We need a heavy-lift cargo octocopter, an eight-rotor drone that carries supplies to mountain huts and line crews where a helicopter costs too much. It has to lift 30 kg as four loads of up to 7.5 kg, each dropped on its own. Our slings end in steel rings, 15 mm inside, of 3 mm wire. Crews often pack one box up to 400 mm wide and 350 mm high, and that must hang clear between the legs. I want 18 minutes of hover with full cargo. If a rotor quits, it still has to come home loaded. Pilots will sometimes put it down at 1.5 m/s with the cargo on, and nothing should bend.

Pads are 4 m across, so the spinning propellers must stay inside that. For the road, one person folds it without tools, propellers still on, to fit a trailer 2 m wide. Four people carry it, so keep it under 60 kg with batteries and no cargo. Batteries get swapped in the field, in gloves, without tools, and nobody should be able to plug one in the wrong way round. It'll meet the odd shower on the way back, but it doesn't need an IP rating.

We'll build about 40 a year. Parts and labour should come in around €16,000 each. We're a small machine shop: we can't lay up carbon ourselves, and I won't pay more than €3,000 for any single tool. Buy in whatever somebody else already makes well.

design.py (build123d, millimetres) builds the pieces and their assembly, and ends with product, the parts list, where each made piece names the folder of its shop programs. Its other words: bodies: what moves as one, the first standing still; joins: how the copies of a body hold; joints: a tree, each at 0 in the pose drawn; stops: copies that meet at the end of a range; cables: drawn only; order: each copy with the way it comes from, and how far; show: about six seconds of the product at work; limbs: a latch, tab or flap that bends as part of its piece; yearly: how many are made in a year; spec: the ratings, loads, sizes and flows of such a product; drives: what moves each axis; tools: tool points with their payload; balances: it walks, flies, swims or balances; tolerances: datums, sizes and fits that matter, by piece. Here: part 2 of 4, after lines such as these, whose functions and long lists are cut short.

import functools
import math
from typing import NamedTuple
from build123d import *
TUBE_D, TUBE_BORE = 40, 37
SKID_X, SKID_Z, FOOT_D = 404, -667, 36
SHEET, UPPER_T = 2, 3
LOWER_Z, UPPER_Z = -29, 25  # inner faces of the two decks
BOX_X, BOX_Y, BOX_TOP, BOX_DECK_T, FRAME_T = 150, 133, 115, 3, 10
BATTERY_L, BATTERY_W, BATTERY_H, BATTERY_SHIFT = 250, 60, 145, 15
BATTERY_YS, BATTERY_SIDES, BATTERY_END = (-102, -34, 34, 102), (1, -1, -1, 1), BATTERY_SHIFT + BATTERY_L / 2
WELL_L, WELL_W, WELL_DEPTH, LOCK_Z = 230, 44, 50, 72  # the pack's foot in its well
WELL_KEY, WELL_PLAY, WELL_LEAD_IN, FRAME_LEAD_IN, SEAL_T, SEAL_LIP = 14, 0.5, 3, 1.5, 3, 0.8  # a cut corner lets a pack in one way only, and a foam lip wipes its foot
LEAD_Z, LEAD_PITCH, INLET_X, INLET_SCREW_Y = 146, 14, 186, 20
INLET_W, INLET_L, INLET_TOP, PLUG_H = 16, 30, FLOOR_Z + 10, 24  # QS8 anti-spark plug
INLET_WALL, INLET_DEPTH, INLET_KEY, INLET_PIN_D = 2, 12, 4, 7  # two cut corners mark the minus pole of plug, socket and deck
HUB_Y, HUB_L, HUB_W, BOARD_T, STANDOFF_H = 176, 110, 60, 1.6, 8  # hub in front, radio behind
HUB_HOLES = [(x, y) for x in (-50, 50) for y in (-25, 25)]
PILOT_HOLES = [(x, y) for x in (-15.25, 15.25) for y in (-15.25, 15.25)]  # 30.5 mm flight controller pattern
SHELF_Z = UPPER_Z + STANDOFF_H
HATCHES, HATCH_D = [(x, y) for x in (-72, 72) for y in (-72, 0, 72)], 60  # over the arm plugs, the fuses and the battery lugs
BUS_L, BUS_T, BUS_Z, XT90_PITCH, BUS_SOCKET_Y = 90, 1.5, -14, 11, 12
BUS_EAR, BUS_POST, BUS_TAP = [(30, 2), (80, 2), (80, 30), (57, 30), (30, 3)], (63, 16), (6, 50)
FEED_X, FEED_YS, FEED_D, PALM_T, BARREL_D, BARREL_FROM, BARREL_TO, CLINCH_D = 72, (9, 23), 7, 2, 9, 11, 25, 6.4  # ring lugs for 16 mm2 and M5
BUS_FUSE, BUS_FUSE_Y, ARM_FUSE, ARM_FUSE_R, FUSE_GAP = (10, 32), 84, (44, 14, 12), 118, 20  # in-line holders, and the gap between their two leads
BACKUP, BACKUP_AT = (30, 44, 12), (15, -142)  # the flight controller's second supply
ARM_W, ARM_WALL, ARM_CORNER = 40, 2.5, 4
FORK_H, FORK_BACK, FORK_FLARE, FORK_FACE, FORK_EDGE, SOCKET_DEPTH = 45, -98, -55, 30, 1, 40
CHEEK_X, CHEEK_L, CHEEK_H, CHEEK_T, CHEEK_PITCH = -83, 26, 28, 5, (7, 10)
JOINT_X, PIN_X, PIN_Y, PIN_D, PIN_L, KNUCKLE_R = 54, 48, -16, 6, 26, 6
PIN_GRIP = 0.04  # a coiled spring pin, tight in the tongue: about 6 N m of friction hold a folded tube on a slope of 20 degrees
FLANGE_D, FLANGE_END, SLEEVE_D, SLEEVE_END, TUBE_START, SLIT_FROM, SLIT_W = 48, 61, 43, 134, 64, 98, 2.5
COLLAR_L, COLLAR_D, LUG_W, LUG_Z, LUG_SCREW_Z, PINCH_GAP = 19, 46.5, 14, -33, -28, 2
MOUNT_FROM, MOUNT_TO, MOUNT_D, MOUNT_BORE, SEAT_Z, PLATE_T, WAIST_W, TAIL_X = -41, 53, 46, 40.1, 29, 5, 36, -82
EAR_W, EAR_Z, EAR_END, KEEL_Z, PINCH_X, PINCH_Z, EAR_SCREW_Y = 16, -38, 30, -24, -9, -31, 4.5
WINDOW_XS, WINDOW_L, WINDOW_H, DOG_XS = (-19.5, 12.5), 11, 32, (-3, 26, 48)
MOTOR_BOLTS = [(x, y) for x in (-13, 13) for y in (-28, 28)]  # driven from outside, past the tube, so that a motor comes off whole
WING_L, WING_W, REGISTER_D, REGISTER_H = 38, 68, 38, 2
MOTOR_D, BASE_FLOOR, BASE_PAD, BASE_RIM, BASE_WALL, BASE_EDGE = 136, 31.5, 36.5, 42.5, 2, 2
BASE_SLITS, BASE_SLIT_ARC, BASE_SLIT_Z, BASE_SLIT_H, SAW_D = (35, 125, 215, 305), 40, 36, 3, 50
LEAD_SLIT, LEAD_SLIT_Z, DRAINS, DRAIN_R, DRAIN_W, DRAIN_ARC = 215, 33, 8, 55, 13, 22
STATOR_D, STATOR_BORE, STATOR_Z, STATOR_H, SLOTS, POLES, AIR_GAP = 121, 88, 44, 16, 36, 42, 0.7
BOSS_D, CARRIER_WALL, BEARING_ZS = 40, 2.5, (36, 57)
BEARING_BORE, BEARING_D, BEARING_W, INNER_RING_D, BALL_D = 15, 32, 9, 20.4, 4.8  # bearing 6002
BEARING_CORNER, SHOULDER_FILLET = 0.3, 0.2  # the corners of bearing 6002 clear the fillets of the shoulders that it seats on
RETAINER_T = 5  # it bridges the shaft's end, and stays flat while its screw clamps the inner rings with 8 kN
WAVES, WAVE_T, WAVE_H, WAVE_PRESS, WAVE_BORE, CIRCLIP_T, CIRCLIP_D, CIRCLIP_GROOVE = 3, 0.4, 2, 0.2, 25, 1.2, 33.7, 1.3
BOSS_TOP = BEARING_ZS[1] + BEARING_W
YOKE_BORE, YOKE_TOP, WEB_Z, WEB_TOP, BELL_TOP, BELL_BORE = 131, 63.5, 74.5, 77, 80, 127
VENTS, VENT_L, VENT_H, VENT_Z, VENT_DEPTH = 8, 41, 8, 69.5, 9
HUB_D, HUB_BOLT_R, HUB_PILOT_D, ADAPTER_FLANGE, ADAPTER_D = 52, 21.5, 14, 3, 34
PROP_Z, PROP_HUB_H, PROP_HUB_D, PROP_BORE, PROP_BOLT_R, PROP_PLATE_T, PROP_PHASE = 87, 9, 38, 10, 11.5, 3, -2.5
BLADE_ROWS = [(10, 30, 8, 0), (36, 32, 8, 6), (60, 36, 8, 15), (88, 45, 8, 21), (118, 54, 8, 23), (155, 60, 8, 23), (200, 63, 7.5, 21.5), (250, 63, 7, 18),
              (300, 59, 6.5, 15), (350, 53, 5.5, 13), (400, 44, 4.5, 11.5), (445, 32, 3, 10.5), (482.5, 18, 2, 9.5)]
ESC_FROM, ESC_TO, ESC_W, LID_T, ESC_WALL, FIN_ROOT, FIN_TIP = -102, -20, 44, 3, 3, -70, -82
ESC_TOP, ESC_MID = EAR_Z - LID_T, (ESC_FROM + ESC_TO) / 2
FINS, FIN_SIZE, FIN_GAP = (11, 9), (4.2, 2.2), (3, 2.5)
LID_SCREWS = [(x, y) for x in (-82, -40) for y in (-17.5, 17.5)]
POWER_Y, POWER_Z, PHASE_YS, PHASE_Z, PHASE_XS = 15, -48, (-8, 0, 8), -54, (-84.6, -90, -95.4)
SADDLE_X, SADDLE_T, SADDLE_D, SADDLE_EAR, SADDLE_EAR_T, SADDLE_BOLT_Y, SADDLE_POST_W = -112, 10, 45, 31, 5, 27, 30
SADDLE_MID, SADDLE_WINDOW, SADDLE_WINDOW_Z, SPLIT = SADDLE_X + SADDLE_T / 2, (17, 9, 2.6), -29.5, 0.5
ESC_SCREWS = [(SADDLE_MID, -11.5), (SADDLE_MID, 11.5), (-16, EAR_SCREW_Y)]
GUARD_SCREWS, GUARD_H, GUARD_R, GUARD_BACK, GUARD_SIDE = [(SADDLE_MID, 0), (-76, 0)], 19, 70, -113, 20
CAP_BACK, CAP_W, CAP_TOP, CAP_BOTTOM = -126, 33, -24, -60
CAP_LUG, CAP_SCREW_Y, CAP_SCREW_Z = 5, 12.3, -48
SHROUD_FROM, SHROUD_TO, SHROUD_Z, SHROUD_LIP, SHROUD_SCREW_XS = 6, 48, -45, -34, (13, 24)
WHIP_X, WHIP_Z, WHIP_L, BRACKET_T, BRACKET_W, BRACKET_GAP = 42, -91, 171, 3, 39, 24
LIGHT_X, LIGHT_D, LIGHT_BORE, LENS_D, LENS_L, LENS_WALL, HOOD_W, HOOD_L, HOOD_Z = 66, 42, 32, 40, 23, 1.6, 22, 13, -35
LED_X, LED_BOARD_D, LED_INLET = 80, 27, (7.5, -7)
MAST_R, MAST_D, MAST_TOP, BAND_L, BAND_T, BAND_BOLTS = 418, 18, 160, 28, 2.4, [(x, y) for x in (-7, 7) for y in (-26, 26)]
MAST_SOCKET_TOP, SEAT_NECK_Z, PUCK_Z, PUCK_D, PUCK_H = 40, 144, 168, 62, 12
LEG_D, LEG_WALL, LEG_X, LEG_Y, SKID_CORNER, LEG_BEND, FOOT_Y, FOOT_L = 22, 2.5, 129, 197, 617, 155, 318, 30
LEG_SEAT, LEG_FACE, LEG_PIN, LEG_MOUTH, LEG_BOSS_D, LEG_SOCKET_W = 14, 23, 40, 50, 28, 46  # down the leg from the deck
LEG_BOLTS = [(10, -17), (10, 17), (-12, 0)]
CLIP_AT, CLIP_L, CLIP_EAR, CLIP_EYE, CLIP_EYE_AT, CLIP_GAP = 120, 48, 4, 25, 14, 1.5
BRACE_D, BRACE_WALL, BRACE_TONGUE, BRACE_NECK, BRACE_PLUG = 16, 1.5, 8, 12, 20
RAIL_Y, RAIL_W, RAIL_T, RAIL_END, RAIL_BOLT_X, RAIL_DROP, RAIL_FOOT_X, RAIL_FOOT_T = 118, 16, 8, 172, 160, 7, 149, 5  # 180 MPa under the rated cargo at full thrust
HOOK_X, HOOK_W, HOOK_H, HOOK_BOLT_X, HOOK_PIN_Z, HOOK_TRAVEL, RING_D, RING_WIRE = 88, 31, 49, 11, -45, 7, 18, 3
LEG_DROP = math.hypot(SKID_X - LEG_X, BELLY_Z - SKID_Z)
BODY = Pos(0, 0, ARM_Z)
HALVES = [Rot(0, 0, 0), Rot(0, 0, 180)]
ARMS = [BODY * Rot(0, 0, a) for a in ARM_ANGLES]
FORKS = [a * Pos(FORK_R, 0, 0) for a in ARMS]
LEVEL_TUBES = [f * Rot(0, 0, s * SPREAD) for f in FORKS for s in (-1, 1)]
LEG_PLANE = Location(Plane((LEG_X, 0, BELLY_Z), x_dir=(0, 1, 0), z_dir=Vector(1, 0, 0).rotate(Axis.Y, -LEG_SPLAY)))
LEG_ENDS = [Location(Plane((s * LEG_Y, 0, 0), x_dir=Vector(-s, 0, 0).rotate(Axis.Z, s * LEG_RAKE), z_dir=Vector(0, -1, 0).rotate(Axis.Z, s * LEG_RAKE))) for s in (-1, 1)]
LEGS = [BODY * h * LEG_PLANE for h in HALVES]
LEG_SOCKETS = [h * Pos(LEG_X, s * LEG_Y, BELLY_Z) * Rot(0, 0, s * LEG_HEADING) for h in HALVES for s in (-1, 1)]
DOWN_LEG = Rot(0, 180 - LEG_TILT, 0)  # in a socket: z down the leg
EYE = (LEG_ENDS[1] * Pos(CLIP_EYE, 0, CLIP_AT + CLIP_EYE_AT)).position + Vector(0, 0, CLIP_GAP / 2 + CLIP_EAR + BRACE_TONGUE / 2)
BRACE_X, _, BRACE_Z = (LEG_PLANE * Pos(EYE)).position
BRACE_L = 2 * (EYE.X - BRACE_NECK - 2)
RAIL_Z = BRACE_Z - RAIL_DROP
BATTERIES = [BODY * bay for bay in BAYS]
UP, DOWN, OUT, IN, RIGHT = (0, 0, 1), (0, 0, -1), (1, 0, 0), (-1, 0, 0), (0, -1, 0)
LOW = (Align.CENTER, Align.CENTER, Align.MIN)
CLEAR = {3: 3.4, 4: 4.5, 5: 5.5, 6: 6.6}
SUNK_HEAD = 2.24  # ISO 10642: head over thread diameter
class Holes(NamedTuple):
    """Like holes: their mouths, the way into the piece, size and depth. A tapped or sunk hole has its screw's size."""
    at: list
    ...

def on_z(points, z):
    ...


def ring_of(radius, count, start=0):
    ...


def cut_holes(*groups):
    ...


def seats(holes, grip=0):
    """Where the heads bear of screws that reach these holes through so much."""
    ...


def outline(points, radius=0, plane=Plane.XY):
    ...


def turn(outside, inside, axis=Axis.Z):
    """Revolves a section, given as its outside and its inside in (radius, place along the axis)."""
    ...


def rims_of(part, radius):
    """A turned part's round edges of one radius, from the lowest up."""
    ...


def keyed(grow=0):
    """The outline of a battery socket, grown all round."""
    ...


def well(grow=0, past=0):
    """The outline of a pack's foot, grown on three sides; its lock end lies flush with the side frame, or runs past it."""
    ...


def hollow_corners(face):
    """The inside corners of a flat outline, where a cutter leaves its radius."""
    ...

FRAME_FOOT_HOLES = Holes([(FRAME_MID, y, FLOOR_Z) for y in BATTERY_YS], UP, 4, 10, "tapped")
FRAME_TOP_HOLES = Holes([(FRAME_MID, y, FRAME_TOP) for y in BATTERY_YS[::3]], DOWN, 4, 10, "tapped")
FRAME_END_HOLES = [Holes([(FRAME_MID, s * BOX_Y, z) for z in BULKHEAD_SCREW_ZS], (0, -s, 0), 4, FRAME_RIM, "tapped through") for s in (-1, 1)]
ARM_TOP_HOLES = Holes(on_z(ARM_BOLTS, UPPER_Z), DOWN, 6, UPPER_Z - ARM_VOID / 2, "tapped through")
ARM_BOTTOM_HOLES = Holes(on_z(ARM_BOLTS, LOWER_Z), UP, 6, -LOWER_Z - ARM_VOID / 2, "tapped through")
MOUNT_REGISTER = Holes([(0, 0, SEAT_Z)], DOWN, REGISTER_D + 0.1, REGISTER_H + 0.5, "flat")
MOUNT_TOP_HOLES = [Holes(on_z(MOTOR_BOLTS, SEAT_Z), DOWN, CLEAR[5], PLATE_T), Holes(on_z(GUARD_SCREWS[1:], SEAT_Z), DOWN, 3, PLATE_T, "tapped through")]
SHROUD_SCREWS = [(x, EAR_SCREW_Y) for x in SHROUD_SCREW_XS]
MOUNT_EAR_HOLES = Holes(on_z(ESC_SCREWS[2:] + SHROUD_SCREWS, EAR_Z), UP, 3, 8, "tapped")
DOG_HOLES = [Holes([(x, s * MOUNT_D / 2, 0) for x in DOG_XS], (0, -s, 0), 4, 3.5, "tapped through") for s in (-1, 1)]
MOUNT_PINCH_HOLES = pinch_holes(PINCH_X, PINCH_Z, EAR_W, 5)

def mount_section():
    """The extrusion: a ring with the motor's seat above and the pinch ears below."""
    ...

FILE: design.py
def make_motor_mount():
    with BuildPart() as mount:
        extrude(mount_section(), MOUNT_TO - TAIL_X)
        with BuildSketch(Plane.XY.offset(SEAT_Z), mode=Mode.PRIVATE) as seat:  # the seat keeps its full width only round the motor's screws
            Rectangle(-4 * TAIL_X, MOUNT_D)
            RectangleRounded(WING_L, WING_W, 5)
            fillet(hollow_corners(seat.face()), 5.5)
        with BuildPart(mode=Mode.SUBTRACT):
            with Locations((0, 0, SEAT_Z - PLATE_T)):
                Box(-3 * TAIL_X, 2 * WING_W, PLATE_T, align=LOW)
            extrude(seat.sketch, -PLATE_T, mode=Mode.SUBTRACT)
        with BuildSketch(Plane.YZ):
            Circle(MOUNT_BORE / 2)
            Rectangle(PINCH_GAP, 40, align=(Align.CENTER, Align.MAX))
        extrude(amount=-TAIL_X, both=True, mode=Mode.SUBTRACT)
        for x, z, end in ((MOUNT_FROM, SEAT_Z - PLATE_T, Align.MAX), (EAR_END, KEEL_Z, Align.MIN)):
            with Locations((x, 0, z)):
                Box(70, 70, 70, align=(end, Align.CENTER, Align.MAX), mode=Mode.SUBTRACT)
        with BuildSketch(Plane.XZ):
            with Locations(*[(x, 0) for x in WINDOW_XS]):
                RectangleRounded(WINDOW_L, WINDOW_H, 4.5)
        extrude(amount=MOUNT_D, both=True, mode=Mode.SUBTRACT)
        cut_holes(MOUNT_REGISTER, *MOUNT_TOP_HOLES, MOUNT_EAR_HOLES, *DOG_HOLES, *MOUNT_PINCH_HOLES)
    return mount.part


MOTOR_R, CARRIER_R, SHOULDER_R, BASE_FOOT = MOTOR_D / 2, STATOR_BORE / 2 - 0.03, BEARING_D / 2 - 2.5, SEAT_Z - REGISTER_H
SEAT_R, FLOAT_R = BEARING_D / 2 - 0.01, BEARING_D / 2 + 0.01  # seats of bearing 6002: N7 for the fixed one, G7 for the floating one
CIRCLIP_ZS = (BEARING_ZS[0] - CIRCLIP_GROOVE, BEARING_ZS[0])  # groove of DIN 472, 32 x 1.2
BASE_PILOT = [(REGISTER_D / 2 - 0.5, BASE_FOOT), (REGISTER_D / 2, BASE_FOOT + 0.5), (REGISTER_D / 2, SEAT_Z)]
BASE_OUT = [(MOTOR_R - BASE_EDGE, SEAT_Z), (MOTOR_R, SEAT_Z + BASE_EDGE), (MOTOR_R, BASE_RIM), (MOTOR_R - BASE_WALL, BASE_RIM), (MOTOR_R - BASE_WALL, BASE_FLOOR),
            (CARRIER_R + 1.5, BASE_FLOOR), (CARRIER_R + 1.5, STATOR_Z), (CARRIER_R, STATOR_Z), (CARRIER_R, STATOR_Z + STATOR_H), (CARRIER_R - CARRIER_WALL, STATOR_Z + STATOR_H),
            (CARRIER_R - CARRIER_WALL, BASE_PAD), (BOSS_D / 2, BASE_PAD), (BOSS_D / 2, BOSS_TOP)]
BASE_IN = [(SEAT_R + 0.5, BASE_FOOT), (SEAT_R, BASE_FOOT + 0.5), (SEAT_R, BEARING_ZS[0] + BEARING_W), (SHOULDER_R, BEARING_ZS[0] + BEARING_W),
           (SHOULDER_R, BEARING_ZS[1] - WAVE_H), (FLOAT_R, BEARING_ZS[1] - WAVE_H), (FLOAT_R, BOSS_TOP - 0.5), (FLOAT_R + 0.5, BOSS_TOP)]
BASE_HOLES = [Holes(on_z(MOTOR_BOLTS, SEAT_Z), UP, 5, BASE_PAD - SEAT_Z, "tapped through"),
              Holes(on_z([p for a in (-33, 0, 33) for p in ring_of(31, 2, a)], SEAT_Z), UP, 14, BASE_PAD - SEAT_Z)]
SAW_PATH_R = MOTOR_R - BASE_WALL - 1.5 + SAW_D / 2


def make_motor_base():
    with BuildPart() as base:
        turn(BASE_PILOT + BASE_OUT, BASE_IN)
        fillet(rims_of(base, SEAT_R)[-1], SHOULDER_FILLET)
        with Locations((0, 0, CIRCLIP_ZS[0])):
            Cylinder(CIRCLIP_D / 2, CIRCLIP_GROOVE, align=LOW, mode=Mode.SUBTRACT)
        with BuildSketch(Plane.XY.offset(SEAT_Z)):
            for k in range(DRAINS):
                SlotArc(Edge.make_circle(DRAIN_R, start_angle=-DRAIN_ARC / 2, end_angle=DRAIN_ARC / 2).rotate(Axis.Z, 360 * (k + 0.5) / DRAINS), DRAIN_W)
        extrude(amount=BASE_FLOOR - SEAT_Z, mode=Mode.SUBTRACT)
        for angle, z in [(a, BASE_SLIT_Z) for a in BASE_SLITS] + [(LEAD_SLIT, LEAD_SLIT_Z)]:
            with BuildSketch(Plane.XY.offset(z)):
                SlotArc(Edge.make_circle(SAW_PATH_R, start_angle=angle - BASE_SLIT_ARC / 2, end_angle=angle + BASE_SLIT_ARC / 2), SAW_D)
            extrude(amount=BASE_SLIT_H, mode=Mode.SUBTRACT)
        cut_holes(*BASE_HOLES)
    return base.part


JOURNAL_R, JOURNAL_END, SHAFT_FLANGE_Z = BEARING_BORE / 2, BEARING_ZS[0] + 1, 70
SHAFT_OUT = [(JOURNAL_R - 0.5, JOURNAL_END), (JOURNAL_R, JOURNAL_END + 0.5), (JOURNAL_R, BOSS_TOP), (9.5, BOSS_TOP), (9.5, SHAFT_FLANGE_Z), (HUB_D / 2, SHAFT_FLANGE_Z), (HUB_D / 2, WEB_Z),
             (HUB_PILOT_D / 2 - 0.02, WEB_Z), (HUB_PILOT_D / 2 - 0.02, WEB_TOP + 1.5), (HUB_PILOT_D / 2 - 0.52, WEB_TOP + 2)]
HUB_BOLTS, PROP_BOLTS = ring_of(HUB_BOLT_R, 4), ring_of(PROP_BOLT_R, 4, 45)
SHAFT_END_HOLE = Holes([(0, 0, JOURNAL_END)], UP, 6, 12, "tapped")
SHAFT_HOLES = Holes(on_z(HUB_BOLTS, WEB_Z), DOWN, 4, WEB_Z - SHAFT_FLANGE_Z, "tapped through")


def make_rotor_shaft():
    with BuildPart() as shaft:
        turn(SHAFT_OUT, [(0, JOURNAL_END), (0, WEB_TOP + 2)])
        fillet(rims_of(shaft, JOURNAL_R)[-1], SHOULDER_FILLET)
        cut_holes(SHAFT_END_HOLE, SHAFT_HOLES)
    return shaft.part


BEARING_SPACER = [[(r, BEARING_ZS[0] + BEARING_W), (r, BEARING_ZS[1])] for r in (9.5, JOURNAL_R + 0.1)]
RETAINER_Z = BEARING_ZS[0] - RETAINER_T
RETAINER = [[(r, RETAINER_Z), (r, BEARING_ZS[0])] for r in (9.5, 3.2)]


def make_bearing_spacer():
    with BuildPart() as spacer:
        turn(*BEARING_SPACER)
    return spacer.part


def make_shaft_retainer():
    with BuildPart() as retainer:
        turn(*RETAINER)
    return retainer.part


BELL_FOOT = YOKE_TOP - 2.5
BELL_OUT = [(YOKE_BORE / 2 - 0.43, BELL_FOOT), (YOKE_BORE / 2 - 0.03, BELL_FOOT + 0.4), (YOKE_BORE / 2 - 0.03, YOKE_TOP), (MOTOR_R, YOKE_TOP), (MOTOR_R, YOKE_TOP + 1), (MOTOR_R - 1.5, BELL_TOP - 0.6), (MOTOR_R - 2.1, BELL_TOP)]
BELL_UNDER = [(BELL_BORE / 2, BELL_FOOT), (BELL_BORE / 2, WEB_Z), (HUB_PILOT_D / 2 + 0.4, WEB_Z), (HUB_PILOT_D / 2, WEB_Z + 0.4), (HUB_PILOT_D / 2, WEB_TOP)]
BELL_DISH = [(BELL_BORE / 2 - 1, WEB_TOP), (BELL_BORE / 2 + 0.5, BELL_TOP)]
BELL_HOLES = Holes(on_z(HUB_BOLTS, WEB_TOP), DOWN, CLEAR[4], WEB_TOP - WEB_Z)


def make_rotor_bell():
    with BuildPart() as bell:
        turn(BELL_OUT, BELL_UNDER + BELL_DISH)
        with BuildSketch(*[Plane((x, y, VENT_Z), x_dir=(-y, x, 0), z_dir=(x, y, 0)) for x, y in ring_of(MOTOR_R, VENTS)]):
            SlotOverall(VENT_L, VENT_H)
        extrude(amount=-VENT_DEPTH, mode=Mode.SUBTRACT)
        cut_holes(BELL_HOLES)
    return bell.part


ADAPTER_OUT = [(HUB_D / 2, WEB_TOP), (HUB_D / 2, WEB_TOP + ADAPTER_FLANGE), (ADAPTER_D / 2, WEB_TOP + ADAPTER_FLANGE), (ADAPTER_D / 2, PROP_Z),
               (PROP_BORE / 2 - 0.05, PROP_Z), (PROP_BORE / 2 - 0.05, PROP_Z + 4.5), (PROP_BORE / 2 - 0.55, PROP_Z + 5)]
ADAPTER_RECESS = Holes([(0, 0, WEB_TOP)], UP, HUB_PILOT_D, 2.5, "flat")
ADAPTER_HOLES = [Holes(on_z(HUB_BOLTS, WEB_TOP + ADAPTER_FLANGE), DOWN, CLEAR[4], ADAPTER_FLANGE), Holes(on_z(PROP_BOLTS, PROP_Z), DOWN, 4, PROP_Z - WEB_TOP, "tapped through")]


def make_hub_adapter():
    with BuildPart() as adapter:
        turn(ADAPTER_OUT, [(0, WEB_TOP), (0, ADAPTER_OUT[-1][1])])
        cut_holes(ADAPTER_RECESS, *ADAPTER_HOLES)
    return adapter.part


PROP_TOP = PROP_Z + PROP_HUB_H
PROP_PLATE_HOLES = Holes(on_z(PROP_BOLTS, PROP_TOP), DOWN, 4, PROP_PLATE_T, "sunk")


def make_hub_plate():
    with BuildPart() as plate:
        with BuildSketch(Plane.XY.offset(PROP_TOP)):
            Circle(ADAPTER_D / 2)
        extrude(amount=-PROP_PLATE_T)
        cut_holes(PROP_PLATE_HOLES)
    return plate.part


def blade_section(radius, chord, thickness, angle, hand):
    """A cambered aerofoil, nose toward +x; it grows out of a plain oval at the hub."""
    foil, points = min(1, (radius - BLADE_ROWS[0][0]) / 100), []
    for k in range(-7, 8):
        s = (1 - math.cos(math.pi * k / 7.3)) / 2
        half = thickness * math.sqrt(s * (1 - s)) * (1 + foil * (0.45 - 1.05 * s))
        x, z = chord * (0.5 - s), math.copysign(half, k) + foil * chord * (0.08 * s * (1 - s) - 0.014)
        p = Vector(x, radius, z).rotate(Axis.Y, -angle)
        points.append((p.X, p.Y, PROP_Z + PROP_HUB_H / 2 + hand * p.Z))
    return Wire([Edge.make_spline([Vector(p) for p in points], parameters=list(range(15))), Edge.make_line(points[-1], points[0])])


def make_propeller(hand):
    """hand 1 pulls away from its motor, -1 pushes toward it."""
    blade = Solid.make_loft([blade_section(*row, hand) for row in BLADE_ROWS])
    with BuildPart() as propeller:
        with Locations((0, 0, PROP_Z)):
            Cylinder(PROP_HUB_D / 2, PROP_HUB_H, align=LOW)
        with PolarLocations(0, 2):
            add(blade)
        cut_holes(Holes([(0, 0, PROP_Z)], UP, PROP_BORE, PROP_HUB_H), Holes(on_z(PROP_BOLTS, PROP_Z), UP, 4.2, PROP_HUB_H),
                  Holes([(0, 0, PROP_TOP - PROP_PLATE_T)], UP, ADAPTER_D + 0.4, PROP_HUB_H))
    return propeller.part


def make_stator():
    with BuildPart() as stator:
        with BuildSketch(Plane.XY.offset(STATOR_Z)):
            Circle(STATOR_D / 2)
            Circle(STATOR_BORE / 2, mode=Mode.SUBTRACT)
            with PolarLocations(STATOR_D / 2, SLOTS, 5):
                Rectangle(4, 2, mode=Mode.SUBTRACT)
        extrude(amount=STATOR_H)
        with Locations((0, 0, STATOR_Z + STATOR_H / 2)):
            with PolarLocations(53, SLOTS):
                Box(10, 7.5, STATOR_H + 8)
    return stator.part


MAGNET_BORE = STATOR_D + 2 * AIR_GAP


def make_magnet_ring():
    with BuildPart() as ring:
        turn(*[[(d / 2, STATOR_Z - 0.5), (d / 2, YOKE_TOP)] for d in (MOTOR_D, YOKE_BORE)])
        with Locations((0, 0, STATOR_Z)):
            with PolarLocations(MAGNET_BORE / 2, POLES):
                Box(5, 7.5, STATOR_H, align=(Align.MIN, Align.CENTER, Align.MIN))
    return ring.part


def bearing_ring(bore, outside, race):
    with BuildPart() as ring:
        turn(*[[(d / 2, 0), (d / 2, BEARING_W)] for d in (outside, bore)])
        fillet(rims_of(ring, (outside if race == Mode.ADD else bore) / 2), BEARING_CORNER)
        with Locations((0, 0, BEARING_W / 2)):
            Torus((BEARING_BORE + BEARING_D) / 4, BALL_D / 2 + 0.03 * (race == Mode.SUBTRACT), mode=race)
    return ring.part


def make_wave_spring():  # one turn with a gap; its crests are drawn a little into the bearing that they press
    height = lambda angle: (WAVE_H + WAVE_PRESS - WAVE_T) * (1 + math.cos(math.radians(WAVES * angle))) / 2
    rims = [Edge.make_spline([Vector(d / 2, 0, height(a)).rotate(Axis.Z, a) for a in range(40, 391, 10)]) for d in (WAVE_BORE, BEARING_D - 0.4)]
    with BuildPart() as spring:
        add(Solid.extrude(Face.make_surface_from_curves(*rims), (0, 0, WAVE_T)))
    return spring.part


def make_circlip():
    with BuildPart() as clip:
        with BuildSketch():
            Circle(CIRCLIP_D / 2)
            Circle(CIRCLIP_D / 2 - 3.2, mode=Mode.SUBTRACT)
            Rectangle(CIRCLIP_D, 8, align=(Align.MIN, Align.CENTER), mode=Mode.SUBTRACT)
        extrude(amount=-CIRCLIP_T)
    return clip.part


ESC_FLOOR = FIN_ROOT + ESC_WALL
CASE_LID_HOLES = Holes(on_z(LID_SCREWS, ESC_TOP), DOWN, 3, 7, "tapped")
CASE_POWER_HOLES = [Holes([(ESC_TO, s * POWER_Y, POWER_Z) for s in (-1, 1)], IN, 8, ESC_WALL + 3), Holes([(ESC_TO, s * 4, POWER_Z - 1) for s in (-1, 1)], IN, 6, ESC_WALL)]
CASE_PHASE_HOLES = Holes([(ESC_FROM, y, PHASE_Z) for y in PHASE_YS], OUT, 6, ESC_WALL)
CASE_CAP_HOLES = Holes([(ESC_FROM, s * CAP_SCREW_Y, CAP_SCREW_Z) for s in (-1, 1)], OUT, 3, ESC_WALL, "tapped through")


def case_room(play=0):
    with BuildSketch() as room:
        with Locations((ESC_MID, 0)):
            Rectangle(ESC_TO - ESC_FROM - 2 * (ESC_WALL + play), ESC_W - 4 - 2 * play)
        with Locations(*LID_SCREWS):
            Circle(3.5 + play, mode=Mode.SUBTRACT)
        fillet(room.vertices(), 3.2)
    return room.sketch


def make_controller_case():
    with BuildPart() as case:
        with BuildSketch(Plane.XY.offset(FIN_ROOT)):
            with Locations((ESC_MID, 0)):
                RectangleRounded(ESC_TO - ESC_FROM, ESC_W, 2)
        extrude(amount=ESC_TOP - FIN_ROOT)
        with BuildSketch(Plane.XY.offset(FIN_TIP)):
            with Locations((ESC_MID, 0)):
                with GridLocations(FIN_SIZE[0] + FIN_GAP[0], FIN_SIZE[1] + FIN_GAP[1], *FINS):
                    Rectangle(*FIN_SIZE)
        extrude(amount=FIN_ROOT - FIN_TIP)
        extrude(Plane.XY.offset(ESC_FLOOR) * case_room(), ESC_TOP - ESC_FLOOR, mode=Mode.SUBTRACT)
        cut_holes(CASE_LID_HOLES, *CASE_POWER_HOLES, CASE_PHASE_HOLES, CASE_CAP_HOLES)
    return case.part


LID_HOLES = Holes(on_z(LID_SCREWS, EAR_Z), DOWN, 3, LID_T, "sunk")


def make_controller_lid():
    with BuildPart() as lid:
        with BuildSketch(Plane.XY.offset(ESC_TOP)):
            with Locations((ESC_MID, 0)):
                RectangleRounded(ESC_TO - ESC_FROM, ESC_W, 2)
            with Locations((SADDLE_X, 0)):
                RectangleRounded(20, SADDLE_POST_W + 2, 1, align=(Align.MIN, Align.CENTER))
            with Locations((ESC_TO, 0)):
                RectangleRounded(17, EAR_W + 2, 1)
            with Locations(*ESC_SCREWS):
                Circle(CLEAR[3] / 2, mode=Mode.SUBTRACT)
        extrude(amount=LID_T)
        cut_holes(LID_HOLES)
    return lid.part


def make_power_stage():
    """Heat spreader, two rows of transistors, the board, its capacitors and its terminals."""
    with BuildPart() as stage:
        extrude(Plane.XY.offset(ESC_FLOOR) * case_room(1), 3)
        with Locations((ESC_MID, 0, ESC_FLOOR + 3)):
            with GridLocations(11, 14, 6, 2):
                Box(9, 10, 3, align=LOW)
        extrude(Plane.XY.offset(ESC_FLOOR + 6) * case_room(1), BOARD_T)
        with Locations((ESC_MID, 0, ESC_FLOOR + 6 + BOARD_T)):
            with GridLocations(13, 13, 3, 2):
                Cylinder(5, 15, align=LOW)
        for x, width, top in ((ESC_TO - 11, 35, POWER_Z + 3), (ESC_FROM + 11, 22, PHASE_Z + 3)):
            with Locations((x, 0, ESC_FLOOR + 6)):
                Box(4, width, top - ESC_FLOOR - 6, align=LOW)
    return stage.part


SADDLE_EARS = [(SADDLE_MID, s * SADDLE_BOLT_Y) for s in (-1, 1)]
SADDLE_HOLES = [Holes(on_z(SADDLE_EARS, -SPLIT), DOWN, 3, SADDLE_EAR_T, "tapped through"), Holes(on_z(ESC_SCREWS[:2], EAR_Z), UP, 3, 8, "tapped")]
SADDLE_CAP_HOLES = [Holes(on_z(SADDLE_EARS, SPLIT + SADDLE_EAR_T), DOWN, CLEAR[3], SADDLE_EAR_T), Holes(on_z(GUARD_SCREWS[:1], SEAT_Z), DOWN, 3, SEAT_Z - TUBE_D / 2 + 0.5, "tapped through")]


def saddle_section(post_w, post_z):
    """Half a ring with two ears and a post."""
    side = math.copysign(1, post_z)
    with BuildSketch(Plane.YZ.offset(SADDLE_X)) as section:
        Circle(SADDLE_D / 2)
        RectangleRounded(2 * SADDLE_EAR, 2 * (SPLIT + SADDLE_EAR_T), 1)
        with Locations((0, post_z / 2)):
            Rectangle(post_w, abs(post_z))
        fillet(hollow_corners(section.face()), 2.6)
        Circle(TUBE_D / 2, mode=Mode.SUBTRACT)
        with Locations((0, side * (SPLIT - 20))):
            Rectangle(80, 40, mode=Mode.SUBTRACT)
    return section.sketch


def make_saddle():
    with BuildPart() as saddle:
        extrude(saddle_section(SADDLE_POST_W, EAR_Z), SADDLE_T, dir=OUT)
        with BuildSketch(Plane.YZ.offset(SADDLE_X)):
            with Locations((0, SADDLE_WINDOW_Z)):
                RectangleRounded(*SADDLE_WINDOW)
        extrude(amount=SADDLE_T, mode=Mode.SUBTRACT)
        cut_holes(*SADDLE_HOLES)
    return saddle.part


def make_saddle_bush():  # keeps the phase leads off the window's edges
    width, height, corner = SADDLE_WINDOW
    with BuildPart() as liner:
        for grow, length in ((-0.15, -SADDLE_T), (0.8, 1)):
            with BuildSketch(Plane.YZ.offset(SADDLE_X + SADDLE_T)):
                with Locations((0, SADDLE_WINDOW_Z)):
                    RectangleRounded(width + 2 * grow, height + 2 * grow, corner + grow)
                    RectangleRounded(width - 2.2, height - 2.2, corner - 1.1, mode=Mode.SUBTRACT)
            extrude(amount=length)
    return liner.part


def make_saddle_cap():
    with BuildPart() as cap:
        extrude(saddle_section(16, SEAT_Z), SADDLE_T, dir=OUT)
        cut_holes(*SADDLE_CAP_HOLES)
    return cap.part


def make_lead_guard():
    with BuildPart() as guard:
        with BuildSketch(Plane.XY.offset(SEAT_Z)) as plan:
            with BuildLine():
                Polyline(*ring_of(GUARD_R - 5, 1, 240), (-60, GUARD_SIDE), (GUARD_BACK, GUARD_SIDE), (GUARD_BACK, -12))
                sweep_ = TangentArc((GUARD_BACK, -12), ring_of(91, 1, 240)[0], tangent=(0, -1))
                Line(sweep_ @ 1, ring_of(GUARD_R - 5, 1, 240)[0])
            make_face()
            Circle(GUARD_R, mode=Mode.SUBTRACT)
            fillet(plan.vertices().group_by(Axis.Y)[0] + plan.vertices().group_by(Axis.Y)[-1], 5)
        extrude(amount=GUARD_H)
        fillet(guard.edges().group_by(Axis.Z)[-1], 3)
        channel = [(-100, 25), (-100, -30), (-82, -58), (-56, -70), (-40, -50), (-62, -10), (-81, -10), (-81, 25)]
        extrude(outline(channel, 4, Plane.XY.offset(BASE_SLIT_Z - 4)), 8, dir=UP, mode=Mode.SUBTRACT)
        cut_holes(Holes(on_z(GUARD_SCREWS, SEAT_Z), UP, CLEAR[3], GUARD_H), Holes(on_z(GUARD_SCREWS, SEAT_Z + 5), UP, 6.2, GUARD_H))
    return guard.part


def make_lead_cap():
    side = [(ESC_FROM, CAP_BOTTOM), (ESC_FROM, ESC_TOP - 0.3), (SADDLE_X - 0.3, ESC_TOP - 0.3), (SADDLE_X - 0.3, CAP_TOP), (CAP_BACK, CAP_TOP), (CAP_BACK, CAP_BOTTOM + 4), (CAP_BACK + 4, CAP_BOTTOM)]
    room = [(ESC_FROM, CAP_BOTTOM + 1.6), (ESC_FROM, CAP_TOP - 1.6), (CAP_BACK + 1.6, CAP_TOP - 1.6), (CAP_BACK + 1.6, CAP_BOTTOM + 4.7), (CAP_BACK + 4.7, CAP_BOTTOM + 1.6)]
    with BuildPart() as cap:
        extrude(outline(side, plane=Plane.XZ), CAP_W / 2, both=True)
        extrude(outline(room, plane=Plane.XZ), CAP_W / 2 - 1.8, both=True, mode=Mode.SUBTRACT)
        with Locations(*[Plane(p, z_dir=IN) for p in CASE_CAP_HOLES.at]):
            Cylinder(3.3, CAP_LUG, align=LOW)
        cut_holes(Holes(CASE_CAP_HOLES.at, IN, CLEAR[3], CAP_LUG), Holes([(x - CAP_LUG, y, z) for x, y, z in CASE_CAP_HOLES.at], IN, 5.9, ESC_FROM - CAP_BACK))
    return cap.part


SHROUD_SEATS = Holes(on_z(SHROUD_SCREWS, SHROUD_Z), UP, 6.2, 3.2, "flat")


def make_lead_shroud():
    with BuildPart() as shroud:
        with BuildSketch(Plane.YZ.offset(SHROUD_FROM)):
            with Locations((0, SHROUD_Z)):
                Rectangle(MOUNT_D, SHROUD_LIP - SHROUD_Z, align=(Align.CENTER, Align.MIN))
            with Locations((0, SHROUD_Z + 2.4)):
                Rectangle(MOUNT_D - 4, 20, align=(Align.CENTER, Align.MIN), mode=Mode.SUBTRACT)
        extrude(amount=SHROUD_TO - SHROUD_FROM)
        pad = [(SHROUD_FROM, SHROUD_Z), (EAR_END + 7, SHROUD_Z), (EAR_END - 1, EAR_Z), (SHROUD_FROM, EAR_Z)]
        extrude(outline(pad, plane=Plane.XZ), EAR_W / 2 + 1, both=True)
        cut_holes(SHROUD_SEATS, SHROUD_SEATS._replace(d=CLEAR[3], depth=10))
    return shroud.part


def make_whip_bracket():
    with BuildPart() as bracket:
        add(make_lead_shroud())
        with BuildSketch(Plane.YZ.offset(SHROUD_TO)):
            with Locations((0, SHROUD_Z)):
                Rectangle(BRACKET_W, SHROUD_Z - WHIP_Z, align=(Align.CENTER, Align.MAX))
                Rectangle(BRACKET_GAP, SHROUD_Z - WHIP_Z - BRACKET_T, align=(Align.CENTER, Align.MAX), mode=Mode.SUBTRACT)
        extrude(amount=2 * (WHIP_X - SHROUD_TO))
        cut_holes(Holes([(WHIP_X, 0, WHIP_Z)], UP, 6.4, BRACKET_T))
    return bracket.part


def make_whip_antenna():
    """Bulkhead stud, knuckle, body and tapered tip."""
    with BuildPart() as whip:
        turn([(1.5, -WHIP_L), (2.4, 2 - WHIP_L), (2.6, -132), (5.8, -92), (5.8, -26), (5, -25), (5, -24), (6, -23), (6, 0), (3, 0), (3, 8), (1.2, 10), (1.2, 13)], [(0, -WHIP_L), (0, 13)])
    return whip.part


LIGHT_FROM = MOUNT_TO - 11
LIGHT_HOLE = Holes([(DOG_XS[2], TUBE_D / 2, 0)], RIGHT, 4.2, TUBE_D)  # two set screws pin collar and lens in the tube


def make_light_collar():
    with BuildPart() as collar:
        turn([(TUBE_BORE / 2 - 0.8, LIGHT_FROM), (TUBE_BORE / 2 - 0.2, LIGHT_FROM + 0.6), (TUBE_BORE / 2 - 0.2, MOUNT_TO), (LIGHT_D / 2, MOUNT_TO), (LIGHT_D / 2, LIGHT_X)],
             [(LIGHT_BORE / 2, LIGHT_FROM), (LIGHT_BORE / 2, LIGHT_X)], Axis.X)
        cut_holes(LIGHT_HOLE)
    return collar.part


def make_lens():
    r, tip, spigot, seat = LENS_D / 2, LIGHT_X + LENS_L, LIGHT_BORE / 2 - 0.2, LED_X + BOARD_T
    with BuildPart() as lens:
        with Locations((LIGHT_X, 0, 0)):
            Cylinder(r, LENS_L, rotation=(0, 90, 0), align=LOW)
        fillet(lens.edges().group_by(Axis.X)[-1], 8)
        with BuildSketch(Plane.XZ) as hood:
            with Locations((LIGHT_X, 0)):
                Rectangle(HOOD_L, -HOOD_Z, align=(Align.MIN, Align.MAX))
            fillet(hood.vertices().group_by(Axis.Y)[0].sort_by(Axis.X)[-1], 9)
        extrude(amount=HOOD_W / 2, both=True)
        turn([(spigot, LIGHT_FROM), (spigot, LIGHT_X + 1)], [(0, LIGHT_FROM), (0, LIGHT_X + 1)], Axis.X)
        room = [(0, LIGHT_FROM), (spigot - LENS_WALL, LIGHT_FROM), (spigot - LENS_WALL, LIGHT_X + 1), (r - LENS_WALL, LIGHT_X + 5), (r - LENS_WALL, seat), (12, seat), (12, tip - 4), (10, tip - 2), (0, tip - 2)]
        revolve(outline([(x, y) for y, x in room]), Axis.X, mode=Mode.SUBTRACT)
        with BuildSketch(Plane.XZ) as way:  # open to the back, so that the lens comes off past the cables
            with Locations((LIGHT_X + HOOD_L - LENS_WALL, HOOD_Z + LENS_WALL)):
                Rectangle(50, 24, align=(Align.MAX, Align.MIN))
            fillet(way.vertices().group_by(Axis.Y)[0].sort_by(Axis.X)[-1], 9 - LENS_WALL)
        extrude(amount=HOOD_W / 2 - LENS_WALL, both=True, mode=Mode.SUBTRACT)
        with BuildSketch(Plane.YZ.offset(tip - 3)):
            with PolarLocations(r - 2, 12, 15):
                Rectangle(9, 2)
        extrude(amount=3, mode=Mode.SUBTRACT)
        with BuildSketch(Plane.YZ.offset(tip)):
            Circle(10)
            Circle(8.5, mode=Mode.SUBTRACT)
        extrude(amount=-0.6, mode=Mode.SUBTRACT)
        cut_holes(LIGHT_HOLE)
    return lens.part


def make_light_board():
    with BuildPart() as board:
        Cylinder(LED_BOARD_D / 2, BOARD_T, align=LOW)
    return board.part


# ================================================================ masts
BAND_LUG, STRAP_LUG, BAND_CROWN = 4, 8, 5


def band_half(side, bore):
    """Half of the band round the arm, with a lug on either side."""
    with BuildPart() as band:
        with BuildSketch(Plane.YZ):
            RectangleRounded(ARM_W + 2 * BAND_T, ARM_W + 2 * (BAND_CROWN if side > 0 else BAND_T), ARM_CORNER + BAND_T)
            Rectangle(2 * BAND_BOLTS[1][1] + 8, 2 * (SPLIT + (BAND_LUG if side > 0 else STRAP_LUG)))
            RectangleRounded(ARM_W, ARM_W, ARM_CORNER, mode=Mode.SUBTRACT)
        extrude(amount=BAND_L / 2, both=True)
        split(bisect_by=Plane.XY.offset(side * SPLIT), keep=Keep.TOP if side > 0 else Keep.BOTTOM)
        cut_holes(Holes(on_z(BAND_BOLTS, 0), (0, 0, side), bore, STRAP_LUG + 1))
    return band.part


def make_mast_strap():
    return band_half(-1, 2.4)


def make_mast_socket():
    with BuildPart() as socket:
        add(band_half(1, 3.2))
        with Locations((0, 0, ARM_W / 2)):
            Cylinder(MAST_D / 2 + 3, MAST_SOCKET_TOP - ARM_W / 2, align=LOW)
        cut_holes(Holes([(0, 0, ARM_W / 2 + BAND_T)], UP, MAST_D + 0.3, 20), Holes([(0, 0, 0)], UP, 10, 30))
    return socket.part

def make_mast():
    with BuildPart() as mast:
        turn(*[[(r, ARM_W / 2 + BAND_T), (r, MAST_TOP)] for r in (MAST_D / 2, MAST_D / 2 - 1)])
    return mast.part


def make_antenna_seat():
    with BuildPart() as seat:
        turn([(11.5, SEAT_NECK_Z), (12.5, SEAT_NECK_Z + 4), (12.5, PUCK_Z - 7), (20, PUCK_Z - 1), (20, PUCK_Z)],
             [(MAST_D / 2 + 0.15, SEAT_NECK_Z), (MAST_D / 2 + 0.15, MAST_TOP), (5, MAST_TOP), (5, PUCK_Z)])
    return seat.part


def make_satellite_receiver():
    with BuildPart() as puck:
        with Locations((0, 0, PUCK_Z)):
            Cylinder(PUCK_D / 2, PUCK_H, align=LOW)
        fillet(puck.edges().filter_by(GeomType.CIRCLE), 4)
        with Locations((0, 0, PUCK_Z + PUCK_H)):  # windows of the status lights
            with PolarLocations(PUCK_D / 2, 4, 45):
                Box(12, 14, 8, mode=Mode.SUBTRACT)
    return puck.part


# ================================================================ landing gear and rack
LEG_PINS = [LEG_PLANE.inverse() * s * DOWN_LEG * Pos(0, 0, LEG_PIN) for s in LEG_SOCKETS[:2]]


def leg_path():
    ends = [(e * Pos(0, 0, LEG_SEAT)).position for e in LEG_ENDS]
    with BuildLine() as path:
        FilletPolyline(ends[0], (-SKID_CORNER, -LEG_DROP), (SKID_CORNER, -LEG_DROP), ends[1], radius=LEG_BEND)
    return path.wire()


def make_leg():
    with BuildPart() as leg:
        with BuildSketch(Plane(LEG_ENDS[0]).offset(LEG_SEAT)):
            Circle(LEG_D / 2)
            Circle(LEG_D / 2 - LEG_WALL, mode=Mode.SUBTRACT)
        sweep(path=leg_path())
        with Locations(*LEG_PINS):
            Cylinder(CLEAR[4] / 2, 2 * LEG_D, rotation=(90, 0, 0), mode=Mode.SUBTRACT)
    return leg.part


def down_leg(across, side, along):
    return tuple((DOWN_LEG * Pos(across, side, along)).position)


LEG_SOCKET_HOLES = Holes(on_z(LEG_BOLTS, 0), DOWN, 5, 13.5, "tapped")
LEG_BORE = Holes([down_leg(0, 0, LEG_MOUTH)], down_leg(0, 0, -1), LEG_D + 0.2, LEG_MOUTH - LEG_SEAT, "flat")
LEG_PIN_HOLE = Holes([down_leg(0, LEG_BOSS_D / 2, LEG_PIN)], RIGHT, CLEAR[4], LEG_BOSS_D)
LEG_PIN_SPOTS = [Holes([down_leg(0, s * LEG_BOSS_D / 2, LEG_PIN)], (0, -s, 0), 9, 1, "flat") for s in (1, -1)]


def make_leg_socket():
    toe, heel = (down_leg(s * 19, 0, LEG_FACE)[::2] for s in (-1, 1))
    with BuildPart() as socket:
        extrude(outline([(-20, 0), (-20, -16), heel, toe, (toe[0], 0)], plane=Plane.XZ), LEG_SOCKET_W / 2, both=True)
        with BuildSketch(Plane(DOWN_LEG).offset(LEG_FACE)):
            Circle(LEG_BOSS_D / 2)
        extrude(amount=LEG_MOUTH - LEG_FACE)
        cut_holes(LEG_BORE, LEG_SOCKET_HOLES, LEG_PIN_HOLE, *LEG_PIN_SPOTS)
    return socket.part


CLIP_W = CLIP_GAP + 2 * CLIP_EAR
CLIP_HOLE = Holes([(CLIP_EYE, CLIP_W / 2, CLIP_EYE_AT)], RIGHT, CLEAR[5], CLIP_W)


def make_leg_collar():
    with BuildPart() as collar:
        with BuildSketch() as section:
            Circle(LEG_BOSS_D / 2)
            Rectangle(CLIP_EYE + 8, CLIP_W, align=(Align.MIN, Align.CENTER))
            fillet(hollow_corners(section.face()), 5.1)
            Circle(LEG_D / 2 + 0.1, mode=Mode.SUBTRACT)
            Rectangle(40, CLIP_GAP, align=(Align.MIN, Align.CENTER), mode=Mode.SUBTRACT)
        extrude(amount=CLIP_L)
        ear = [(0, 0), (CLIP_EYE - 6, 0), (CLIP_EYE + 8, CLIP_EYE_AT - 6), (CLIP_EYE + 8, CLIP_EYE_AT + 6), (CLIP_EYE - 6, CLIP_L), (0, CLIP_L)]
        extrude(outline([(-20, 0), *ear[1:5], (-20, CLIP_L)], plane=Plane.XZ), LEG_BOSS_D, both=True, mode=Mode.INTERSECT)
        cut_holes(CLIP_HOLE)
    return collar.part


BRACE_PLUG_R = BRACE_D / 2 - BRACE_WALL - 0.1
BRACE_END_OUT = [(BRACE_PLUG_R - 0.5, -BRACE_NECK - 2 - BRACE_PLUG), (BRACE_PLUG_R, -BRACE_NECK - 1.5 - BRACE_PLUG), (BRACE_PLUG_R, -BRACE_NECK - 2), (BRACE_D / 2, -BRACE_NECK - 2), (BRACE_D / 2, 2), (5, 6.5)]
BRACE_EYE = Holes([(0, 0, BRACE_TONGUE / 2)], DOWN, CLEAR[5], BRACE_TONGUE)


def make_brace_end():
    with BuildPart() as end:
        turn(BRACE_END_OUT, [(0, BRACE_END_OUT[0][1]), (0, BRACE_END_OUT[-1][1])], Axis.X)
        with Locations(*[(-BRACE_NECK, 0, s * (BRACE_TONGUE / 2 + 5)) for s in (-1, 1)]):
            Box(30, 20, 10, align=(Align.MIN, Align.CENTER, Align.CENTER), mode=Mode.SUBTRACT)
        cut_holes(BRACE_EYE)
    return end.part


def make_brace():
    with BuildPart() as brace:
        turn(*[[(r, -BRACE_L / 2), (r, BRACE_L / 2)] for r in (BRACE_D / 2, BRACE_D / 2 - BRACE_WALL)], Axis.X)
    return brace.part


RAIL_CLAMP_R = BRACE_D / 2 + 3
RAIL_CLAMP_HOLE = Holes([(RAIL_BOLT_X - BRACE_X, 0, -RAIL_DROP - RAIL_FOOT_T)], UP, CLEAR[4], RAIL_FOOT_T)
RAIL_CLAMP_SET = Holes([(0, 0, -RAIL_DROP - RAIL_FOOT_T)], UP, 4, RAIL_FOOT_T, "tapped through")


def make_rail_clamp():
    with BuildPart() as clamp:
        with BuildSketch(Plane.XZ) as section:
            Circle(RAIL_CLAMP_R)
            with Locations((5, -RAIL_DROP)):
                Rectangle(BRACE_X - RAIL_FOOT_X + 5, RAIL_FOOT_T, align=(Align.MAX, Align.MAX))
            fillet(hollow_corners(section.face()), 2.6)
            Circle(BRACE_D / 2 + 0.05, mode=Mode.SUBTRACT)
        extrude(amount=RAIL_W / 2, both=True)
        cut_holes(RAIL_CLAMP_HOLE, RAIL_CLAMP_SET)
    return clamp.part


RAIL_HOLES = [Holes([(s * RAIL_BOLT_X, 0, RAIL_T) for s in (-1, 1)], DOWN, 4, RAIL_T, "tapped through"),
              Holes([(s * HOOK_X + k * HOOK_BOLT_X, 0, RAIL_T) for s in (-1, 1) for k in (-1, 1)], DOWN, 3, RAIL_T, "sunk")]


def make_rail():
    with BuildPart() as rail:
        Box(2 * RAIL_END, RAIL_W, RAIL_T, align=LOW)
        cut_holes(*RAIL_HOLES)
    return rail.part


def make_foot():
    with BuildPart() as foot:
        Cylinder(FOOT_D / 2, FOOT_L)
        fillet(foot.edges().filter_by(GeomType.CIRCLE), 5)
        Hole(LEG_D / 2 - 0.5)
    return foot.part


HOOK_HOLES = Holes([(s * HOOK_BOLT_X, 0, 0) for s in (-1, 1)], DOWN, 3, 10, "flat")


def make_release_case():
    """Plate with the ring's slot, and the servo on its outer side."""
    with BuildPart() as case:
        with BuildSketch(Plane.XZ):
            RectangleRounded(HOOK_W, HOOK_H, 1.5, align=(Align.CENTER, Align.MAX))
        extrude(amount=5, both=True)
        with BuildSketch(Plane.XZ):
            with Locations((0, -HOOK_H)):
                RectangleRounded(19, 39, 2, align=(Align.CENTER, Align.MIN))
        extrude(amount=22)
        with Locations((0, 0, -HOOK_H)):
            Box(RING_D + 4, RING_WIRE + 0.6, 10, align=LOW, mode=Mode.SUBTRACT)
        cut_holes(HOOK_HOLES, Holes([(0, 4, HOOK_PIN_Z)], RIGHT, 3.1, 14 + HOOK_TRAVEL, "flat"),
                  Holes([(x, 5, z) for x, z in ((-12, -12), (12, -12), (-12, -38), (12, -38), (0, -16), (0, -30))], RIGHT, 3, 0.6, "flat"))
    return case.part


def make_release_pin():
    with BuildPart() as pin:
        with Locations((0, 4, HOOK_PIN_Z)):
            Cylinder(1.5, 14, rotation=(90, 0, 0), align=LOW)
    return pin.part


def make_load_ring():
    with BuildPart() as ring:
        Torus(RING_D / 2, RING_WIRE / 2, rotation=(90, 0, 0))
    return ring.part


# ================================================================ bought electrics
BATTERY_LOCK = Holes([(BATTERY_END, 0, LOCK_Z)], IN, 5, 13, "flat")


def make_battery():
    with BuildPart() as pack:
        with Locations((BATTERY_SHIFT, 0, BOX_TOP)):
            Box(BATTERY_L, BATTERY_W, BATTERY_H, align=LOW)
        fillet(pack.edges().filter_by(Axis.Z) + pack.edges().group_by(Axis.Z)[-1], 2)
        extrude(Plane.XY.offset(BOX_TOP) * well(), WELL_DEPTH, dir=DOWN)
        chamfer(pack.edges().group_by(Axis.Z)[0], WELL_LEAD_IN)
        cut_holes(BATTERY_LOCK)
    return pack.part


INLET_HOLES = Holes([(0, s * INLET_SCREW_Y, UPPER_Z) for s in (-1, 1)], DOWN, 3, 8, "flat")
INLET_PINS = [(0, s * LEAD_PITCH / 2, INLET_TOP - INLET_DEPTH) for s in (-1, 1)]  # plus, minus


def make_battery_socket():
    """The aircraft's half: two pins, sunk in a keyed shroud that no finger enters."""
    with BuildPart() as socket:
        with BuildSketch(Plane.XY.offset(UPPER_Z)):
            RectangleRounded(INLET_W + 2, 2 * INLET_SCREW_Y + 9, 4)
        extrude(amount=-9)
        extrude(Plane.XY.offset(UPPER_Z) * keyed(), INLET_TOP - UPPER_Z, dir=UP)
        extrude(Plane.XY.offset(INLET_TOP) * keyed(-INLET_WALL), INLET_DEPTH, dir=DOWN, mode=Mode.SUBTRACT)
        with Locations(*INLET_PINS):
            Cylinder(INLET_PIN_D / 2, INLET_DEPTH - 2, align=LOW)
        cut_holes(INLET_HOLES)
    return socket.part


def make_battery_plug():
    """The pack's half: its live contacts lie deep in a keyed nose."""
    with BuildPart() as plug:
        extrude(Plane.XY.offset(INLET_TOP) * keyed(), PLUG_H, dir=UP)
        extrude(Plane.XY.offset(INLET_TOP) * keyed(-INLET_WALL - 0.1), INLET_DEPTH - 0.5, dir=DOWN)
        cut_holes(Holes(INLET_PINS, UP, INLET_PIN_D, INLET_DEPTH - 1, "flat"))
    return plug.part


def make_battery_lug():
    with BuildPart() as lug:
        with BuildSketch():
            Circle(5.5)
            Rectangle(BARREL_FROM + 1, BARREL_D - 1, align=(Align.MIN, Align.CENTER))
            Circle(2.65, mode=Mode.SUBTRACT)
        extrude(amount=PALM_T)
        with BuildSketch(Plane.YZ.offset(BARREL_FROM)):
            with Locations((0, BARREL_D / 2 + 0.2)):
                Circle(BARREL_D / 2)
        extrude(amount=BARREL_TO - BARREL_FROM)
    return lug.part


XT90_L, XT90_ZS = 22, (3, 3 + XT90_PITCH)


def xt90_shell(start):
    with BuildPart() as shell:
        with BuildSketch(Plane.YZ.offset(start)) as section:
            with Locations((0, sum(XT90_ZS) / 2)):
                Rectangle(10, 21)
            chamfer(section.vertices().group_by(Axis.Y)[0], 3)
        extrude(amount=XT90_L)
    return shell.part


def make_arm_socket():
    with BuildPart() as socket:
        add(xt90_shell(0))
        with Locations(*[(-3, 0, z) for z in XT90_ZS]):
            Box(6, 5, 6)
        with Locations((XT90_L + 5, 0, XT90_ZS[0])):  # a pin for minus and a socket for plus, so that no plug goes in turned round
            Cylinder(3, 10, rotation=(0, 90, 0))
        cut_holes(Holes([(XT90_L, 0, XT90_ZS[1])], IN, 6, 11, "flat"))
    return socket.part


def make_arm_plug():
    with BuildPart() as plug:
        add(xt90_shell(XT90_L))
        with Locations((XT90_L - 5, 0, XT90_ZS[1])):
            Cylinder(3, 10, rotation=(0, 90, 0))
        cut_holes(Holes([(XT90_L, 0, XT90_ZS[0])], OUT, 6, 11, "flat"))
    return plug.part


def make_flight_controller():
    """36 mm board on four rubber dampers, with its processor and plugs."""
    with BuildPart() as unit:
        with BuildSketch(Plane.XY.offset(2.2)):
            RectangleRounded(36, 36, 3)
        extrude(amount=BOARD_T)
        with Locations(*PILOT_HOLES):
            Cylinder(2.7, 6, align=LOW)
        with Locations((0, 0, 3.8)):
            Box(14, 14, 1.4, align=LOW)
            with PolarLocations(15, 4):
                Box(5, 14, 3, align=LOW)
        cut_holes(Holes(on_z(PILOT_HOLES, 0), UP, 3.2, 6))
    return unit.part


def make_radio():
    with BuildPart() as radio:
        with BuildSketch():
            RectangleRounded(HUB_L, HUB_W, 5)
        extrude(amount=BOARD_T)
        Box(84, 52, 16, align=LOW)
        with Locations((0, 0, 16)):
            with GridLocations(7, 0, 12, 1):
                Box(2, 52, 6, align=LOW)
        cut_holes(Holes(on_z(HUB_HOLES, 0), UP, CLEAR[3], BOARD_T))
    return radio.part


def in_line(size, lead):
    """A mated plug, or a fuse in its holder, that is crimped into a lead; z runs along the lead."""
    d, length = size
    with BuildPart() as shell:
        turn([(d / 2 - 0.5, -length / 2), (d / 2, 2 - length / 2), (d / 2, length / 2 - 2), (d / 2 - 0.5, length / 2)], [(lead / 2, -length / 2), (lead / 2, length / 2)])
    return shell.part


def make_arm_fuse():
    with BuildPart() as fuse:
        Box(*ARM_FUSE)
        fillet(fuse.edges().filter_by(Axis.X), 2)
        cut_holes(Holes([(ARM_FUSE[0] / 2, 0, 0)], IN, 5.5, ARM_FUSE[0]))
    return fuse.part


def make_backup_regulator():
    with BuildPart() as regulator:
        Box(*BACKUP, align=LOW)
        fillet(regulator.edges().filter_by(Axis.Z), 2)
    return regulator.part


def make_hatch_plug():
    r = HATCH_D / 2
    with BuildPart() as plug:
        turn([(r + 2, -1.5), (r + 2, 0), (r, 0), (r, UPPER_T), (r + 2, UPPER_T), (r + 2, UPPER_T + 1.5)], [(r - 2, -1.5), (r - 2, UPPER_T), (0, UPPER_T), (0, UPPER_T + 1.5)])
    return plug.part


def grommet(hole, sheet):
    r = hole / 2
    with BuildPart() as ring:
        turn([(r + 2, -1.5), (r + 2, 0), (r, 0), (r, sheet), (r + 2, sheet), (r + 2, sheet + 1.5)], [(r - 2, -1.5), (r - 2, sheet + 1.5)])
    return ring.part


def bush(hole, length):
    """Nylon cable bush: a flange on z = 0, and a sleeve that is bedded in sealant."""
    r = hole / 2 - 0.05
    with BuildPart() as ring:
        turn([(r - 0.3, -length), (r, 0.3 - length), (r, 0), (r + 0.8, 0), (r + 0.8, 1)], [(hole / 2 - 0.7, -length), (hole / 2 - 1, 0.6 - length), (hole / 2 - 1, 1)])
    return ring.part


# ================================================================ standard parts
KEY = {3: 2.5, 4: 3, 5: 4, 6: 5}
FLATS = {4: 7, 5: 8, 6: 10}


def screw(standard, d, length):
    """Head above z = 0 (a sunk head below it), shank toward -z."""
    r, tip = d / 2, 0.12 * d
    head = {"ISO4762": [(r, 0), (0.75 * d + 0.5, 0), (0.75 * d + 0.5, 0.9 * d), (0.68 * d + 0.4, d)],
            "ISO7380": [(r, 0), (min(0.95 * d, 5.25), 0), (min(0.95 * d, 5.25), 0.1 * d), (0.75 * d, 0.38 * d), (0.4 * d, 0.55 * d)],
            "ISO10642": [(r, r - SUNK_HEAD * r), (SUNK_HEAD * r, 0)],
            "ISO4026": [(r, 0)],
            "TAPPING": [(r, 0), (0.95 * d, 0), (0.95 * d, 0.45 * d), (0.6 * d, 0.83 * d)],
            "DIN464": [(r, 0), (d, 0), (d, 1.5 * d), (2 * d, 1.5 * d), (2 * d, 2.3 * d)]}[standard]
    with BuildPart() as part:
        turn([(r - tip, -length), (r, tip - length), *head], [(0, -length), (0, head[-1][1])])
        if standard.startswith("ISO"):
            with BuildSketch(Plane.XY.offset(head[-1][1])):
                RegularPolygon(KEY[d] / 2 if standard == "ISO4762" else 0.3 * d - (standard == "ISO4026") * 0.2, 6, major_radius=False)
            extrude(amount=-0.45 * d, mode=Mode.SUBTRACT)
    return part.part


def hexagon(flats, height, *holes):
    with BuildPart() as part:
        with BuildSketch():
            RegularPolygon(flats / 2, 6, major_radius=False)
        extrude(amount=height)
        cut_holes(*holes)
    return part.part


def nut(d, height, insert=0):
    with BuildPart() as part:
        add(hexagon(FLATS[d], height))
        Cylinder(0.45 * FLATS[d], height + insert, align=LOW)
        Hole(d / 2)
    return part.part


def post_threads(length):
    return [Holes([(0, 0, 0)], UP, 3, 9, "flat"), Holes([(0, 0, length)], DOWN, 3, 9, "flat")]


def make_standoff():
    with BuildPart() as standoff:
        turn([(2.1, 0), (2.1, STANDOFF_H)], [(1.5, 0), (1.5, STANDOFF_H)])
    return standoff.part


def dowel(d, length):
    with BuildPart() as pin:
        Cylinder(d / 2, length, align=LOW)
        chamfer(pin.edges().filter_by(GeomType.CIRCLE), d / 10)
    return pin.part


def make_hinge_pin():
    r = (PIN_D + PIN_GRIP) / 2
    with BuildPart() as pin:
        turn([(r - 0.3, 0), (r, 1.4), (r, PIN_L - 1.4), (r - 0.3, PIN_L)], [(r - 1.5, 0), (r - 1.5, PIN_L)])
    return pin.part


def make_clinch_nut():
    with BuildPart() as nut_:
        turn([(CLINCH_D / 2, -0.9), (CLINCH_D / 2, 0), (4.35, 0), (4.35, 2)], [(2.5, -0.9), (2.5, 2)])
    return nut_.part


# ================================================================ where the screws go
def among(frames, places):
    return [f * p for f in frames for p in places]


def through(points, z, way, grip):
    return seats(Holes(on_z(points, z), way, 0, 0), grip)


SIDE_FRAMES = [BODY * h for h in HALVES]
CHEEKS = among(FORKS, [Pos(CHEEK_X, 0, 0) * Rot(s * 90, 0, 0) * Pos(0, 0, FORK_H / 2) for s in (-1, 1)])
COLLARS = [t * Pos(SLEEVE_END - COLLAR_L, 0, 0) for t in LEVEL_TUBES]
LEG_COLLARS = among(LEGS, [e * Pos(0, 0, CLIP_AT) for e in LEG_ENDS])
BRACE_EYES = [Pos(-EYE.X, EYE.Y, EYE.Z) * Rot(0, 0, 180), Pos(EYE)]
RAIL_CLAMPS = [BODY * h * Pos(BRACE_X, s * RAIL_Y, BRACE_Z) for h in HALVES for s in (-1, 1)]
RAILS = [BODY * h * Pos(0, -RAIL_Y, RAIL_Z) for h in HALVES]
SOCKETS = [BODY * s for s in LEG_SOCKETS]
BUS_PLATES = [BODY * Pos(0, 0, BUS_Z), BODY * Pos(0, 0, BUS_Z + XT90_PITCH + BUS_T) * Rot(180, 0, 0)]
FEEDS = [BODY * h * Pos(FEED_X, s * y, BUS_Z + BUS_T + XT90_PITCH * (s < 0)) for h in HALVES for s in (1, -1) for y in FEED_YS]  # on each side two minus, then two plus
PLUS_Z, MINUS_Z = BUS_Z + XT90_PITCH + BUS_T + 1.25, BUS_Z - 1.25  # of the thin leads on their plates
TAPS = [(-BUS_TAP[0], -1), (BUS_TAP[0], -1), (-BUS_TAP[0], 1)]  # hub, backup regulator and radio: x, and the side in y
INLET_PLACES = [b * Pos(INLET_X, 0) for b in BATTERIES]
SHELVES = [BODY * Pos(0, y, SHELF_Z) for y in (-HUB_Y, HUB_Y, 0)]

# name: standard, thread, length, places
SCREWS = {
    "Arm screw": ("ISO7380", 6, 10, among(ARMS, seats(ARM_BOTTOM_HOLES, SHEET)) + among(ARMS, seats(ARM_TOP_HOLES, UPPER_T))),
    "Frame screw": ("ISO7380", 4, 10, among(SIDE_FRAMES, seats(FRAME_FOOT_HOLES, UPPER_T) + seats(FRAME_END_HOLES[0], SHEET) + seats(FRAME_END_HOLES[1], SHEET) + seats(FRAME_TOP_HOLES, BOX_DECK_T))),
    "Battery lock screw": ("DIN464", 5, 20, among(BATTERIES, seats(BATTERY_LOCK, FRAME_T))),
    "Socket screw": ("ISO7380", 3, 10, among(INLET_PLACES, seats(INLET_HOLES, UPPER_T))),
